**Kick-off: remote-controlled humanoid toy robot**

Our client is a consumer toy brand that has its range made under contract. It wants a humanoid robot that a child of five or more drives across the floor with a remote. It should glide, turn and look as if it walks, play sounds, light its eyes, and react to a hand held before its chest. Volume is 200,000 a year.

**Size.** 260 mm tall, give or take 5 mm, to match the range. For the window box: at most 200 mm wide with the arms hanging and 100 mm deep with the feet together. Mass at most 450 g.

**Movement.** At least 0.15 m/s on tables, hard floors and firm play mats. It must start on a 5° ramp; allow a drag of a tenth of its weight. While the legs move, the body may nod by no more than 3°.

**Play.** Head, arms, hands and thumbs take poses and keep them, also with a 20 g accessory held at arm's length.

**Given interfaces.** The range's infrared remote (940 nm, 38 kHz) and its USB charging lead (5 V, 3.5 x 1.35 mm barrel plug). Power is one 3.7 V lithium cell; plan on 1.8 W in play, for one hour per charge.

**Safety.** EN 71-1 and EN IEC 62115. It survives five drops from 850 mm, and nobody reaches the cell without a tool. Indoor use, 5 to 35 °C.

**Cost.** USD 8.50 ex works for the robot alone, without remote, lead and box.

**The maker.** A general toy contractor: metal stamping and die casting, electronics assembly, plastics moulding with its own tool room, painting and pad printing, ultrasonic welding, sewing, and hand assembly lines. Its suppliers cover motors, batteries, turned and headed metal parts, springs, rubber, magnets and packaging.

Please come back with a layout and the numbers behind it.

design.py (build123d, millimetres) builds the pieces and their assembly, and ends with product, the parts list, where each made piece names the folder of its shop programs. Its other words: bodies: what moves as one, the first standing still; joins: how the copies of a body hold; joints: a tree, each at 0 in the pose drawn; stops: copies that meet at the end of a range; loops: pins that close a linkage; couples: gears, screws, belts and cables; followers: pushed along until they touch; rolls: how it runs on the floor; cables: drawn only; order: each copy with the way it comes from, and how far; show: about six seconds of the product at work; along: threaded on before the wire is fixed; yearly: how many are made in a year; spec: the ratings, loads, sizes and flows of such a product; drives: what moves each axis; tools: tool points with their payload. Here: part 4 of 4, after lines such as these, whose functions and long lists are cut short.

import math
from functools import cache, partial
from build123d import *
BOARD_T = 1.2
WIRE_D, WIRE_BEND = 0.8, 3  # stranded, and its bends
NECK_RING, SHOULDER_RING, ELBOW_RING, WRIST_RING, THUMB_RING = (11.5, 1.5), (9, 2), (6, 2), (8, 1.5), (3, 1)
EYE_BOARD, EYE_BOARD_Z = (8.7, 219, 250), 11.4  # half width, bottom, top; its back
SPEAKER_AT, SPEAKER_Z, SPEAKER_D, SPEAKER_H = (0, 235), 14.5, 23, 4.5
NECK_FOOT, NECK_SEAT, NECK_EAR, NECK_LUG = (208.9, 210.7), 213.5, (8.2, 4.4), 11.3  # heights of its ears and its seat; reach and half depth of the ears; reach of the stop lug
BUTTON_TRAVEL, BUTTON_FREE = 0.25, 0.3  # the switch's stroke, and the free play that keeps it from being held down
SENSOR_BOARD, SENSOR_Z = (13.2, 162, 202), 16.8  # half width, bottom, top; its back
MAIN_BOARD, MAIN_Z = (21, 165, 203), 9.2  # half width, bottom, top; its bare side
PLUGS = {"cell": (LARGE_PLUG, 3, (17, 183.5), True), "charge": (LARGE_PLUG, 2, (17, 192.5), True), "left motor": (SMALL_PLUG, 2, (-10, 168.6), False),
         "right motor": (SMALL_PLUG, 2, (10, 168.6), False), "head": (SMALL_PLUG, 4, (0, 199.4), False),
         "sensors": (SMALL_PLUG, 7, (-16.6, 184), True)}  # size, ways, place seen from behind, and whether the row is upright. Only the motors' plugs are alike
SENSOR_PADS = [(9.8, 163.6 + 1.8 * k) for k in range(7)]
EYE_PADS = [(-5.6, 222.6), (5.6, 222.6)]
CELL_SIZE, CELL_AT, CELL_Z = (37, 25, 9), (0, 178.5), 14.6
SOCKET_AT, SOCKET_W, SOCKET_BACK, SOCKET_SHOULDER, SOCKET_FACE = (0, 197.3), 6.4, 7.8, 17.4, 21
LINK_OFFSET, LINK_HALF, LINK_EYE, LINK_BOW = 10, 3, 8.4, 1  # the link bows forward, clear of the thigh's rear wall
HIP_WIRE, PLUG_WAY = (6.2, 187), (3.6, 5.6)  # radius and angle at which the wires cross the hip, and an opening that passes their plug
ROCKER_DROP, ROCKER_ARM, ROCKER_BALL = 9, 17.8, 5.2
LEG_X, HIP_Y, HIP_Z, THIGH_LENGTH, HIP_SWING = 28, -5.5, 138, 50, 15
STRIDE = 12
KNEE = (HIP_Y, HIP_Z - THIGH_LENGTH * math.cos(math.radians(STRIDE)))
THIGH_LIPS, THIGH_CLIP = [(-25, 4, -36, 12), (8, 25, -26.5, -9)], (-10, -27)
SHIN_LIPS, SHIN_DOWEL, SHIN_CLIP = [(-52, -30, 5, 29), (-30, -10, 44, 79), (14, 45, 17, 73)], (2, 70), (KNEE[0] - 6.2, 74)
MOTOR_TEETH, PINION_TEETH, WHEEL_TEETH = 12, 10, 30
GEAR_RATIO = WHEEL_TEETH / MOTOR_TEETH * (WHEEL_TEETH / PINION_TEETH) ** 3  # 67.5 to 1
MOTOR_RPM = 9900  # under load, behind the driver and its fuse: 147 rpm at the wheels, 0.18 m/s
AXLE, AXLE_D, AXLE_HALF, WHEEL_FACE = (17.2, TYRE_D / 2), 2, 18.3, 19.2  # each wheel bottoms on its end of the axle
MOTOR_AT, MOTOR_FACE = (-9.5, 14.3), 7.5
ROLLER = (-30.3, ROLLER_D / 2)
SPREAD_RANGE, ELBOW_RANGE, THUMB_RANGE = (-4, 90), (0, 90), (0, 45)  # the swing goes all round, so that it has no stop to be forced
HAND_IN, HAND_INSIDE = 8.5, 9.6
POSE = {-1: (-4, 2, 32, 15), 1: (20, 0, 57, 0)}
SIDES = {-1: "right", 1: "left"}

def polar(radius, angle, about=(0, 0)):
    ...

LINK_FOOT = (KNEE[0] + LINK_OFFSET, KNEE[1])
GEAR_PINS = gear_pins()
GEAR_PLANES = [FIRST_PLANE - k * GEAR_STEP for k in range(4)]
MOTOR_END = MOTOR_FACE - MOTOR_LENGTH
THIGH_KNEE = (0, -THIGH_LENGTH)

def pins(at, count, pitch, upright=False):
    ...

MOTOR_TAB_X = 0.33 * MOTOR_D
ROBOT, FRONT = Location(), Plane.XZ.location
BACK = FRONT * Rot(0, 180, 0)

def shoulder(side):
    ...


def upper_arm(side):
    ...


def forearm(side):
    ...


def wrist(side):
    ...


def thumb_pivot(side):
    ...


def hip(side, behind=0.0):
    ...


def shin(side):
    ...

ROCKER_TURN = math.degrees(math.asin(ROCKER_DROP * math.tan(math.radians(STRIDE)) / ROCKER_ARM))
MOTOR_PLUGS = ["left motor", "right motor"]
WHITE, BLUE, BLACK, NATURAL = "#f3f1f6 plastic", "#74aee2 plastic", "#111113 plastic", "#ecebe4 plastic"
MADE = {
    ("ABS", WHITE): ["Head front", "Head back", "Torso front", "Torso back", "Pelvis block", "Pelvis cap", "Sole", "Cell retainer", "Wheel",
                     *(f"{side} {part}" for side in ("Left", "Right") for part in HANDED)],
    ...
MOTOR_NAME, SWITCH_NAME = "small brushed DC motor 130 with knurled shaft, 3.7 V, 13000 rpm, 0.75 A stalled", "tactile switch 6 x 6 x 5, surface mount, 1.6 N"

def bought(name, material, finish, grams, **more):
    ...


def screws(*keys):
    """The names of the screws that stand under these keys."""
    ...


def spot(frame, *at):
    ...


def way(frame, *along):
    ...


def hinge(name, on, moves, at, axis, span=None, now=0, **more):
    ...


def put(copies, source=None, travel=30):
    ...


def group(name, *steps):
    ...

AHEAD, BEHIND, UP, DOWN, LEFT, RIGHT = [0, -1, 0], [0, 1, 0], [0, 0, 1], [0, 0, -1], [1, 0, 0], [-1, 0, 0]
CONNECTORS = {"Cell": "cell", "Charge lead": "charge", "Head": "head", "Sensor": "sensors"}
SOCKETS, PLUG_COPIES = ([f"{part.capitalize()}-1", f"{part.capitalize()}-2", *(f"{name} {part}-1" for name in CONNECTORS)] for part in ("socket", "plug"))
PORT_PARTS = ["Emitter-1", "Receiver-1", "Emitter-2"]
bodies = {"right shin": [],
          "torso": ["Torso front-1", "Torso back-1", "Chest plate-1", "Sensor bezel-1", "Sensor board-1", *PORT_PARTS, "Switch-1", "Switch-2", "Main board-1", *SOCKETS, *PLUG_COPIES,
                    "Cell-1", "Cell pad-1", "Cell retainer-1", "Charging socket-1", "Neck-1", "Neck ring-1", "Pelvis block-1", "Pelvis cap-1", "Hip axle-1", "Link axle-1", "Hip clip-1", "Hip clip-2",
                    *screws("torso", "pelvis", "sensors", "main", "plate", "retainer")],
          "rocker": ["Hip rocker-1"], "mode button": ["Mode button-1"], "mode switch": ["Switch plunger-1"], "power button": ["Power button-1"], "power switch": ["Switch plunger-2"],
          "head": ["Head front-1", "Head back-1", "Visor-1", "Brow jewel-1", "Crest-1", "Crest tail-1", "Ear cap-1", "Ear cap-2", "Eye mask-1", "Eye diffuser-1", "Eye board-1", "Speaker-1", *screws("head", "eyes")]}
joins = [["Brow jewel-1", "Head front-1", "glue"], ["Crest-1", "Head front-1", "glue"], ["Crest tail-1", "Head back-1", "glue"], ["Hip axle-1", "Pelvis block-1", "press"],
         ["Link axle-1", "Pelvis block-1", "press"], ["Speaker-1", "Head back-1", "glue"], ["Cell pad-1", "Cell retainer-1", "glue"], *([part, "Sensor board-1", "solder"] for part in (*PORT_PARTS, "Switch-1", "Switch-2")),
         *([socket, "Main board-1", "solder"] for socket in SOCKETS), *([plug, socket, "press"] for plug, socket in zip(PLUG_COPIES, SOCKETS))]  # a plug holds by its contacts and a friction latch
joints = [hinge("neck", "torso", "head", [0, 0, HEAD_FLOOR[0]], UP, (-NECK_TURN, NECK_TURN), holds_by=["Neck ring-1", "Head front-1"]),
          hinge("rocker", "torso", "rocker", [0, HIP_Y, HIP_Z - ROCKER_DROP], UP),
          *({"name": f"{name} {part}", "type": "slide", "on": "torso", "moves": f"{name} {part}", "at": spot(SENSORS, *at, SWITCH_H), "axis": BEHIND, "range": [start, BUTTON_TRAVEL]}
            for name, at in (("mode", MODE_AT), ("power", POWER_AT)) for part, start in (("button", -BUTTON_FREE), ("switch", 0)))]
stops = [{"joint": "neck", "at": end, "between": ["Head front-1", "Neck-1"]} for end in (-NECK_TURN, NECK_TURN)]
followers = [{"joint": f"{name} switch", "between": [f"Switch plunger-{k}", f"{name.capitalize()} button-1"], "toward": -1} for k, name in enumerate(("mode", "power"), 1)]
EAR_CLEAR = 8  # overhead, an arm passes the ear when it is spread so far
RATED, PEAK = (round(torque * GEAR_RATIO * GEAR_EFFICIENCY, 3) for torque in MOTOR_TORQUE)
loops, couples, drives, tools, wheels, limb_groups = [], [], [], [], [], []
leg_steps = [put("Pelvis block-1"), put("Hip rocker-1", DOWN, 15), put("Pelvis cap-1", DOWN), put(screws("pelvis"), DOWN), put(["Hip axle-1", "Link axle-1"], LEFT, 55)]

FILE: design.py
for n, (s, side) in enumerate(SIDES.items(), 1):
    own = lambda part: f"{side.capitalize()} {part}-1"
    out, inward = [s, 0, 0], [-s, 0, 0]
    clusters, axle_pins = ([f"{part}-{3 * n - 2 + k}" for k in range(3)] for part in ("Cluster gear", "Gear pin"))
    rims, tyres, bushes, thumb_rings = ([f"{part}-{2 * n - 1 + k}" for k in range(2)] for part in ("Wheel", "Tyre", "Axle bush", "Thumb ring"))
    swing, spread, bend, opened = POSE[s]
    bodies |= {
        f"{side} shoulder": [f"Shoulder pad-{n}", f"Shoulder peg-{n}", f"Shoulder ring-{n}", f"Friction pad-{n}", *screws(f"{side} peg")],
        f"{side} upper arm": [own("outer upper arm"), own("inner upper arm"), f"Elbow ring-{n}", *screws(f"{side} upper arm")],
        f"{side} forearm": [own("outer forearm"), own("inner forearm"), *screws(f"{side} forearm")],
        f"{side} hand": [own("hand"), own("palm"), f"Wrist ring-{n}", *screws(f"{side} palm")],
        f"{side} thumb": [f"Thumb-{n}", *thumb_rings],
        f"{side} thigh": [own("outer thigh"), own("inner thigh"), own("thigh panel"), *screws(f"{side} thigh", f"{side} knee", f"{side} panel")],
        f"{side} link": [f"Leg link-{n}"],
        f"{side} shin": [own("outer shin"), own("inner shin"), *axle_pins, *bushes, *screws(f"{side} shin", f"{side} case"),
                         *(f"{part}-{n}" for part in ("Sole", "Gear case", "Gear cover", "Motor", "Motor capacitor", "Roller pin", "Link pin"))],
        f"{side} rotor": [f"Motor shaft-{n}", f"Motor pinion-{n}"],
        **{f"{side} gear {k + 1}": [cluster] for k, cluster in enumerate(clusters)},
        f"{side} axle": [f"Axle-{n}", f"Axle gear-{n}", *rims, *tyres],
        f"{side} roller": [f"Roller-{n}"]}
    joins += [[f"Motor pinion-{n}", f"Motor shaft-{n}", "press"], [f"Motor capacitor-{n}", f"Motor-{n}", "solder"], [f"Link pin-{n}", own("outer shin"), "press"],
              *([part, f"Axle-{n}", "press"] for part in (f"Axle gear-{n}", *rims)), *([tyre, rim, "press"] for tyre, rim in zip(tyres, rims))]
    arm_joints = [("swing", "torso", "shoulder", shoulder(s), (0, 0, -1), (), swing, [f"Shoulder ring-{n}", "Torso front-1"]),
                  ("spread", f"{side} shoulder", "upper arm", upper_arm(s), (-s, 0, 0), SPREAD_RANGE, spread, [f"Friction pad-{n}", own("inner upper arm")],
                   [own("inner upper arm"), f"Shoulder peg-{n}"], [own("outer upper arm"), f"Shoulder pad-{n}"]),
                  ("elbow", f"{side} upper arm", "forearm", forearm(s), (0, 0, -1), ELBOW_RANGE, bend, [f"Elbow ring-{n}", own("outer forearm")], *[[own("inner forearm"), own("inner upper arm")]] * 2),
                  ("wrist", f"{side} forearm", "hand", wrist(s) * Pos(0, 0, s * HAND_IN), (0, s, 0), (), 0, [f"Wrist ring-{n}", own("outer forearm")]),
                  ("thumb", f"{side} hand", "thumb", thumb_pivot(s), (0, 0, -1), THUMB_RANGE, opened, [thumb_rings[0], own("hand")], [f"Thumb-{n}", own("hand")], [f"Thumb-{n}", own("palm")])]
    for name, on, moves, frame, axis, span, now, brake, *ends in arm_joints:
        joints.append(hinge(f"{side} {name}", on, f"{side} {moves}", spot(frame, 0, 0, 0), way(frame, *axis), span, now, holds_by=brake))
        stops += [{"joint": f"{side} {name}", "at": end - now, "between": pair} for end, pair in zip(span, ends)]
    joints[-len(arm_joints)]["after"] = {f"{side} spread": EAR_CLEAR - spread}
    leg_joints = [hinge(f"{side} hip", *("torso", f"{side} thigh")[::s], spot(hip(s), 0, 0, 0), out, (-HIP_SWING, HIP_SWING), s * STRIDE),
                  hinge(f"{side} knee", *(f"{side} thigh", f"{side} shin")[::s], spot(hip(s), *THIGH_KNEE, 0), out, (-HIP_SWING, HIP_SWING), -s * STRIDE)]
    joints = leg_joints[::-1] + joints if s < 0 else joints + leg_joints
    joints += [hinge(f"{side} link", "torso", f"{side} link", spot(hip(s, LINK_OFFSET), 0, 0, 0), LEFT, (-HIP_SWING, HIP_SWING), s * STRIDE),
               *(hinge(f"{side} {part}", f"{side} shin", f"{side} {part}", spot(shin(s), *at, z), LEFT) for part, at, z in
                 (("axle", AXLE, 0), ("roller", ROLLER, 0), ("rotor", MOTOR_AT, MOTOR_FACE), *((f"gear {k + 1}", GEAR_PINS[k], GEAR_PLANES[k]) for k in range(3))))]
    stops += [{"joint": f"{side} knee", "at": end + s * STRIDE, "between": [own(f"{half} thigh"), own(f"{half} shin")]} for end in (-HIP_SWING, HIP_SWING) for half in ("outer", "inner")]
    loops += [{"between": [f"{side} link", f"{side} shin"], "at": spot(shin(s), *LINK_FOOT, 0), "axis": LEFT},
              {"between": [f"{side} thigh", "rocker"], "type": "slot", "at": spot(Pos(0, HIP_Y, HIP_Z - ROCKER_DROP) * Rot(0, 0, ROCKER_TURN), s * ROCKER_ARM, 0, 0), "axis": LEFT,
               "along": way(hip(s), 0, *polar(1, s * math.degrees(math.atan2(ROCKER_DROP, ROCKER_ARM))))}]
    train = [("axle", f"Axle gear-{n}"), *((f"gear {k + 1}", clusters[k]) for k in (2, 1, 0)), ("rotor", f"Motor pinion-{n}")]
    couples += [{"follows": f"{side} {fast}", "drive": f"{side} {slow}", "ratio": -WHEEL_TEETH / (MOTOR_TEETH if fast == "rotor" else PINION_TEETH), "between": [small, large]}
                for (slow, large), (fast, small) in zip(train, train[1:])]
    drives.append({"joint": f"{side} axle", "by": [f"Motor-{n}", f"Motor shaft-{n}"], "rated": RATED, "peak": PEAK, "speed": MOTOR_RPM / GEAR_RATIO * 6})
    tools.append({"on": own("hand"), "at": spot(wrist(s), 0, -20, s * 7), "payload_kg": 0.02})
    wheels += [[f"{side} axle", *tyres], [f"{side} roller", f"Roller-{n}"]]

    outward = lambda frame, sign=1: way(frame, 0, 0, sign * s)
    limb_groups += [
        group(f"{side} motor", put([f"Motor-{n}", f"Motor shaft-{n}"]), put(f"Motor pinion-{n}", LEFT, 10)),
        group(f"{side} axle", put(f"Axle-{n}"), put(f"Axle gear-{n}", LEFT, 20)),
        *(group(f"{side} wheel {k}", put(rims[k]), put(tyres[k], face, 8)) for k, face in enumerate((RIGHT, LEFT))),
        group(f"{side} drive", put(f"Gear case-{n}"), put(axle_pins, LEFT, 15), put(f"@{side} motor", LEFT, 35), put(f"@{side} axle", LEFT, 35),
              *(put(cluster, LEFT, 15) for cluster in clusters[::-1]), put(f"Gear cover-{n}", LEFT, 15), put(screws(f"{side} case"), LEFT, 15),
              put(f"Motor capacitor-{n}", RIGHT, 6), put(bushes[0], RIGHT, 12), put(bushes[1], LEFT, 12), put(f"@{side} wheel 0", RIGHT, 10), put(f"@{side} wheel 1", LEFT, 10), put(f"Sole-{n}", DOWN, 10)),
        group(f"{side} shin", put(own("outer shin")), put(f"@{side} drive", inward, 50), put(f"Roller-{n}", DOWN, 20), put([f"Roller pin-{n}", f"Link pin-{n}"], inward, 35),
              put(f"Leg link-{n}", inward, 15), put(own("inner shin"), inward, 30), put(screws(f"{side} shin"), inward, 35)),
        group(f"{side} thumb", put(f"Thumb-{n}"), *(put(band, way(thumb_pivot(s), 0, 0, face), 5) for band, face in zip(thumb_rings, (-1, 1)))),
        group(f"{side} palm", put(own("palm")), {**put(f"@{side} thumb"), "path": [way(wrist(s), 0, 0, s * 9.3), way(wrist(s), 0, 16, s * 8)],  # wide open, it goes through its slot tip first
                                                 "turn": {"at": spot(thumb_pivot(s), 0, 0, 0), "axis": way(thumb_pivot(s), 0, 0, -1), "angle": THUMB_RANGE[1] - 1 - opened}}),
        group(f"{side} hand", put(own("hand")), put(f"@{side} palm", outward(wrist(s), -1), 20), put(screws(f"{side} palm"), outward(wrist(s), -1), 25),
              {**put(f"Wrist ring-{n}"), "in_place": "opened"}),  # the O-ring is stretched over the flange
        group(f"{side} upper arm", put(own("outer upper arm")), put(f"Elbow ring-{n}", outward(upper_arm(s), -1), 5), put(own("inner upper arm"), outward(upper_arm(s), -1), 10),
              put(screws(f"{side} upper arm"), outward(upper_arm(s), -1), 18)),
        group(f"{side} peg", put(f"Shoulder peg-{n}"), put(f"Friction pad-{n}", outward(shoulder(s)), 12), put(f"Shoulder ring-{n}", outward(shoulder(s), -1), 10)),
        group(f"{side} arm", put(f"Shoulder pad-{n}"), put(f"@{side} upper arm", outward(shoulder(s), -1), 30), put(f"@{side} peg", outward(shoulder(s), -1), 15),
              put(screws(f"{side} peg"), outward(shoulder(s), -1), 15), put(own("outer forearm"), outward(forearm(s)), 20), put(f"@{side} hand", outward(forearm(s), -1), 25),
              put(own("inner forearm"), outward(forearm(s), -1), 15), put(screws(f"{side} forearm"), outward(forearm(s), -1), 20))]
    leg_steps += [put(own("inner thigh"), out, 25), put(f"Hip clip-{n}", way(hip(s), 0, -1, 0), 8), put(f"@{side} shin", out, 50), put(own("outer thigh"), out, 35),
                  put(screws(f"{side} thigh"), out, 20), put(screws(f"{side} knee"), inward, 16), put(own("thigh panel"), out, 10), put(screws(f"{side} panel"), out, 15)]

order = [
    *limb_groups,
    group("legs", *leg_steps),
    group("sensors", put("Sensor board-1"), put(PORT_PARTS, AHEAD, 8), *(put([f"Switch-{k}", f"Switch plunger-{k}"], AHEAD, 8) for k in (1, 2))),
    group("main board", put("Main board-1"), put(SOCKETS, BEHIND, 8)),
    group("retainer", put("Cell retainer-1"), put("Cell pad-1", BEHIND, 5)),
    group("back", put("Torso back-1"), put(["Cell-1", "Charging socket-1"], AHEAD, 25), put("@retainer", AHEAD, 15), put(screws("retainer"), AHEAD, 15)),
    group("face", put("Head front-1"), put("Brow jewel-1", AHEAD, 6), put("Crest-1", UP, 15), put("Visor-1", BEHIND, 30), put("Eye mask-1", BEHIND, 25), put("Eye diffuser-1", BEHIND, 25), put("Eye board-1", BEHIND, 20), put(screws("eyes"), BEHIND, 25)),
    group("head back", put("Head back-1"), put("Speaker-1", AHEAD, 20), put("Crest tail-1", UP, 15)),
    group("neck", put("Neck-1"), {**put("Neck ring-1"), "in_place": "opened"}),  # the O-ring is stretched over the flange
    group("head", put("@face"), put("@neck", BEHIND, 25), put("Ear cap-1", BEHIND, 15), put("Ear cap-2", BEHIND, 15), put("@head back", BEHIND, 30), put(screws("head"), BEHIND, 30)),
    put("Torso front-1"), put("Chest plate-1", AHEAD, 20), put(screws("plate"), BEHIND, 30), put(["Sensor bezel-1", "Mode button-1", "Power button-1"], BEHIND, 35),
    put("@sensors", BEHIND, 35), put(screws("sensors"), BEHIND, 30), put("@main board", BEHIND, 15), put(screws("main"), BEHIND, 20),
    put("@legs", BEHIND, 60), put("@right arm", BEHIND, 90), put("@left arm", BEHIND, 110), {**put("@head"), "path": [[0, NECK_EAR[1] + 0.2, 0], [0, 0, 20]]},
    put(PLUG_COPIES, BEHIND, 12), put("@back", BEHIND, 30), put(screws("torso"), BEHIND, 30)]


def lead(colour, *corners):
    """A wire laid from corner to corner and bent round each. A corner is (body, frame, x, y, z); with two bodies, the bend is the slack between them."""
    points = [(frame * Pos(*at)).position for _, frame, *at in corners]
    ways = [(b - a).normalized() for a, b in zip(points, points[1:])]
    through = [(corners[0][0], points[0], ways[0])]
    for (body, *_), point, u, v in zip(corners[1:], points[1:], ways, ways[1:]):
        before, after, radius = (body, body, WIRE_BEND) if isinstance(body, str) else body
        reach = max(radius * math.tan(math.radians(u.get_angle(v)) / 2), 1)
        through += [(before, point - u * reach, u), (after, point + v * reach, v)]
    through.append((corners[-1][0], points[-1], ways[-1]))
    return {"d": WIRE_D, "finish": f"{colour} rubber", "through": [[body, [round(v, 2) for v in point], [round(v, 3) for v in along]] for body, point, along in through]}


def from_plug(name, pole):
    """The first two corners of the wire on one way of a plug."""
    (pitch, _, top), ways, at, upright = PLUGS[name]
    x, y = pins(at, ways, pitch, upright)[pole]
    return [("torso", BACK, x, y, BOARD_T - MAIN_Z + z) for z in (top, top + WIRE_BEND + 0.1)]


def motor_lead(side, pole, colour):
    """Down through the pelvis, across the hip beside its pin, through a clip in the thigh, ahead of the knee, through a clip in the shin, and round the motor's end to its terminal."""
    thigh, leg, apart = f"{SIDES[side]} thigh", f"{SIDES[side]} shin", pole - 0.5
    start = from_plug(f"{SIDES[side]} motor", pole)
    y, z = polar(*HIP_WIRE, (HIP_Y, HIP_Z))
    tab, (x0, y0), (x1, y1) = MOTOR_AT[0] + 2 * apart * (MOTOR_TAB_X + 0.6), THIGH_CLIP, SHIN_CLIP
    return lead(colour, *start, ("torso", BACK, start[1][2], 160, start[1][4]), ("torso", ROBOT, side * 9 - apart, y + apart, 149), ("torso", ROBOT, side * 9 - apart, y + apart, z),
                (("torso", thigh, 6), ROBOT, side * (LEG_X - 2) + apart, y + apart, z), (thigh, hip(side), x0, y0 + 6, apart), (thigh, hip(side), x0, y0 - 4, apart),
                ((thigh, leg, 9), shin(side), KNEE[0] - 5.8, KNEE[1] + 9, apart), (leg, shin(side), x1, y1 + 5, apart), (leg, shin(side), x1, y1 - 4, apart), (leg, shin(side), apart * 2 - 5.5, 56, -3),
                (leg, shin(side), apart * 2 - 5.5, 38, -9), (leg, shin(side), tab, 25, MOTOR_END - 1.8), (leg, shin(side), tab, MOTOR_AT[1], MOTOR_END - 1.8))


def neck_lead(pole, colour, x, depth, *head):
    """Up through the hollow neck, depth behind its middle."""
    start = from_plug("head", pole)
    return lead(colour, *start, ("torso", BACK, start[1][2], 204.5, start[1][4]), ("torso", BACK, x, 209, depth), (("torso", "head", 4.5), BACK, x, 228, depth), *head)


def cell_lead(pole, colour):
    """Some 75 mm, laid in a loop behind the main board, so that it is plugged in with the back lying beside the front."""
    start, step = from_plug("cell", pole), 1.2 * pole
    (_, _, _, out, level), x, y, z = start[1], CELL_SIZE[0] / 2, CELL_AT[1] - 3.6 - step, CELL_Z - CELL_SIZE[2] / 2
    return lead(colour, *start, *(("torso", BACK, *at) for at in ((-9 - step, out, level), (-9 - step, y, level), (x + 4.5, y, level), (x + 4.5, y, z), (x, y, z))))


def charge_lead(pole, colour):
    """Some 70 mm, laid in a loop like the cell's."""
    start, step = from_plug("charge", 1 - pole), 1.2 * pole
    (_, _, _, out, level), x, y, z = start[1], SOCKET_AT[0] + 3 * pole - 1.5, SOCKET_AT[1] + SOCKET_W / 2 + 2, SOCKET_BACK + 1.75
    return lead(colour, *start, *(("torso", BACK, *at) for at in ((-21 - step, out, level), (-21 - step, y - 3 + step / 2, z), (-11 - step / 2, y - 1 + step / 2, z), (-7 - step / 2, y + 3.3 + step, z), (x, y + 3.3 + step, z), (x, y, z))))


def sensor_lead(pole, colour):
    """Round the edge of the main board."""
    start, edge = from_plug("sensors", pole), MAIN_BOARD[0] + 1.9
    _, _, _, y, level = start[1]
    return lead(colour, *start, ("torso", BACK, -edge, y, level), ("torso", FRONT, edge, y, SENSOR_Z - 5), ("torso", FRONT, *SENSOR_PADS[pole], SENSOR_Z - 5), ("torso", FRONT, *SENSOR_PADS[pole], SENSOR_Z))

# Supply rails
#   VBAT   the cell, 3.7 V, 2 A at most through its protection board; three leads (plus, thermistor, minus) to plug "cell" and the 1.75 A fuse F1.
#          It feeds the motor driver, the amplifier and the eyes: 2 x 0.6 + 0.3 + 0.05 + 0.05 = 1.6 A at most, with both motors reversing.
#   +3V3   the regulator on the main board, 0.25 A. It feeds the controller and the sound memory.
#   SENSE  one output of the controller, 3.3 V, 1 mA. It feeds the receiver and wakes the motor driver and the amplifier, and is off while the robot sleeps.
#   VUSB   the charging socket, 5 V, 0.3 A; two leads to plug "charge", a resettable fuse and a diode against a reversed supply. The charger shuts off
#          over 6.6 V and bears 30 V, charges only from 0 to 45 C, fills the cell in three hours, and lets the eyes glow meanwhile.
# Drives, inputs and outputs
#   Right and left motor   0.2 A running; a DRV8833 brakes and reverses each and limits it to 0.6 A, and a resettable fuse that trips at 0.5 A cuts a jammed one;
#                          two leads each from plugs "right motor" and "left motor".
#   Speaker                0.3 A at its peaks, 0.35 W; a bridged amplifier on the controller's DAC; two leads from plug "head" through the neck.
#   Eyes                   45 mA; MOSFET Q1; two leads from plug "head" through the neck.
#   Emitters, receiver, mode and power button   three outputs and three inputs of the controller, with its own pull-ups; seven leads from plug "sensors".
#   Stop                   the power button and the charging lead each put the motor driver to sleep by wire, whatever the controller does. So do the remote's
#                          stop key, a flat cell, a time-out and the watchdog, through SENSE.
#   There are no encoders, mechanical brakes or fans: moves are timed, and the gears' friction holds the idle foot.
cables = [
    *(motor_lead(s, pole, colour) for s, plus in zip(SIDES, ("green", "blue")) for pole, colour in enumerate((plus, "black"))),
    *(cell_lead(pole, colour) for pole, colour in enumerate(("red", "white", "black"))),
    *(charge_lead(pole, colour) for pole, colour in enumerate(("black", "orange"))),
    *(neck_lead(1 + pole, "yellow", 2 * pole - 1, 1.5, ("head", BACK, 3 * pole - 1.5, SPEAKER_AT[1] - 7, SPEAKER_Z - 3.4)) for pole in (0, 1)),
    *(neck_lead(3 * pole, colour, 3 * pole - 1.5, -1.5, ("head", BACK, x, y + 3, 4 - EYE_BOARD_Z), ("head", BACK, x, y, -EYE_BOARD_Z)) for pole, (colour, (x, y)) in enumerate(zip(("red", "black"), EYE_PADS))),
    *(sensor_lead(pole, colour) for pole, colour in enumerate(("red", "black", "white", "grey", "green", "blue", "orange")))]

STEP, PACE = 2 * STRIDE, round(4 * THIGH_LENGTH * math.sin(math.radians(STRIDE)))
product = {
    "name": "Smart Bot remote-controlled humanoid toy",
    "yearly": 200000,
    "pieces": {
        **{name: {"folder": name.lower().replace(" ", "_"), "material": material, "finish": finish} for (material, finish), names in MADE.items() for name in names},
        "Screw": {"bought": "TAPPING 2.2x8"},
        "Short screw": {"bought": "TAPPING 2.2x6.5"},
        "Knee screw": {"bought": "TAPPING 2.9x9.5"},
        "Gear pin": {"bought": "ISO2338 2x12"},
        "Roller pin": {"bought": "ISO2338 2x20"},
        "Link pin": {"bought": "ISO2338 4x16"},
        "Hip clip": {"bought": "DIN6799 4"},
        "Motor": bought(MOTOR_NAME, "steel", "zinc steel", 16.6),
        "Motor shaft": bought(MOTOR_NAME, "steel", "steel", 0.27),
        "Motor capacitor": bought("ceramic disc capacitor 100 nF 50 V", "ceramic", "#c8802c plastic", 0.1),
        "Cell": bought("lithium pouch cell 902535, 3.7 V, 0.75 Ah, 3 C, with protection board and thermistor", "cell in aluminium foil", "aluminium", 15.5),
        "Cell pad": bought("self-adhesive foam pad 16 x 18", "foam", "black", 0.05),
        **{f"{name} ring": bought(f"O-ring {bore} x {cord}, EPDM 70", "rubber EPDM", "black rubber", round(0.0028 * (bore + cord) * cord ** 2, 2))
           for name, (bore, cord) in (("Neck", NECK_RING), ("Shoulder", SHOULDER_RING), ("Elbow", ELBOW_RING), ("Wrist", WRIST_RING), ("Thumb", THUMB_RING))},
        "Friction pad": bought("rubber pad 9 x 5 x 2, EPDM 60", "rubber EPDM", "black rubber", 0.1),
        "Charging socket": bought("DC barrel socket 3.5 x 1.35 with solder lugs, 12 V 1 A", "pbt", "black plastic", 0.6),
        "Speaker": bought("small loudspeaker 23 x 4.5, 8 ohm, 0.5 W", "zinc steel", "zinc steel", 3.2),
        "Emitter": bought("infrared LED 3 mm, 940 nm, 1.3 V 50 mA", "epoxy", "#1a1c26 plastic", 0.12),
        "Receiver": bought("infrared receiver 38 kHz, top view, 2.7 to 5.5 V", "epoxy", "#0c0c0e plastic", 0.3),
        "Switch": bought(SWITCH_NAME, "pa6", "black plastic", 0.25),
        "Switch plunger": bought(SWITCH_NAME, "pom", "grey plastic", 0.03),
        **{f"{name} {part}".strip().capitalize(): bought(f"keyed {kind} {part}, {PLUGS[key][0][0]} mm pitch, {PLUGS[key][1]} ways, 2 A", "pa6", NATURAL, round(grams * PLUGS[key][0][0] * PLUGS[key][1], 2))
           for name, key in {"": MOTOR_PLUGS[0], **CONNECTORS}.items() for kind, part, grams in (("board", "socket", 0.03), ("crimp", "plug", 0.02))}},
    "bodies": bodies, "joins": joins, "joints": joints, "stops": stops, "followers": followers, "loops": loops, "couples": couples, "drives": drives, "tools": tools,
    "rolls": {"along": AHEAD, "wheels": wheels},
    "cables": cables,
    "order": order,
    "show": [{"light": True, "move": {"power button": BUTTON_TRAVEL}, "seconds": 0.3},
             {"move": {"power button": 0, "right hip": STEP, "right swing": 35, "left swing": -35}, "seconds": 0.8},
             {"move": {"right hip": 0, "roll": PACE, "right swing": -20, "left swing": 20, "neck": 30}, "seconds": 0.8},
             {"move": {"right hip": STEP, "right swing": 35, "left swing": -35, "neck": -30}, "seconds": 0.8},
             {"move": {"right hip": STRIDE, "roll": 200, "right swing": 95, "left swing": 70, "right spread": 40, "left spread": 40, "right elbow": 50, "left elbow": 25,
                       "right wrist": 90, "left wrist": 90, "right thumb": 25, "left thumb": 40, "neck": 0}, "seconds": 1.5},
             {"move": {"right hip": 0, "roll": 0, **{f"{side} {joint}": 0 for side in SIDES.values() for joint in ("swing", "spread", "elbow", "wrist", "thumb")}}, "seconds": 1.8}],
    "spec": {"size": [None, None, 260], "grams": 380, "volts": 3.7, "watts": 1.8, "run_hours": 1}}
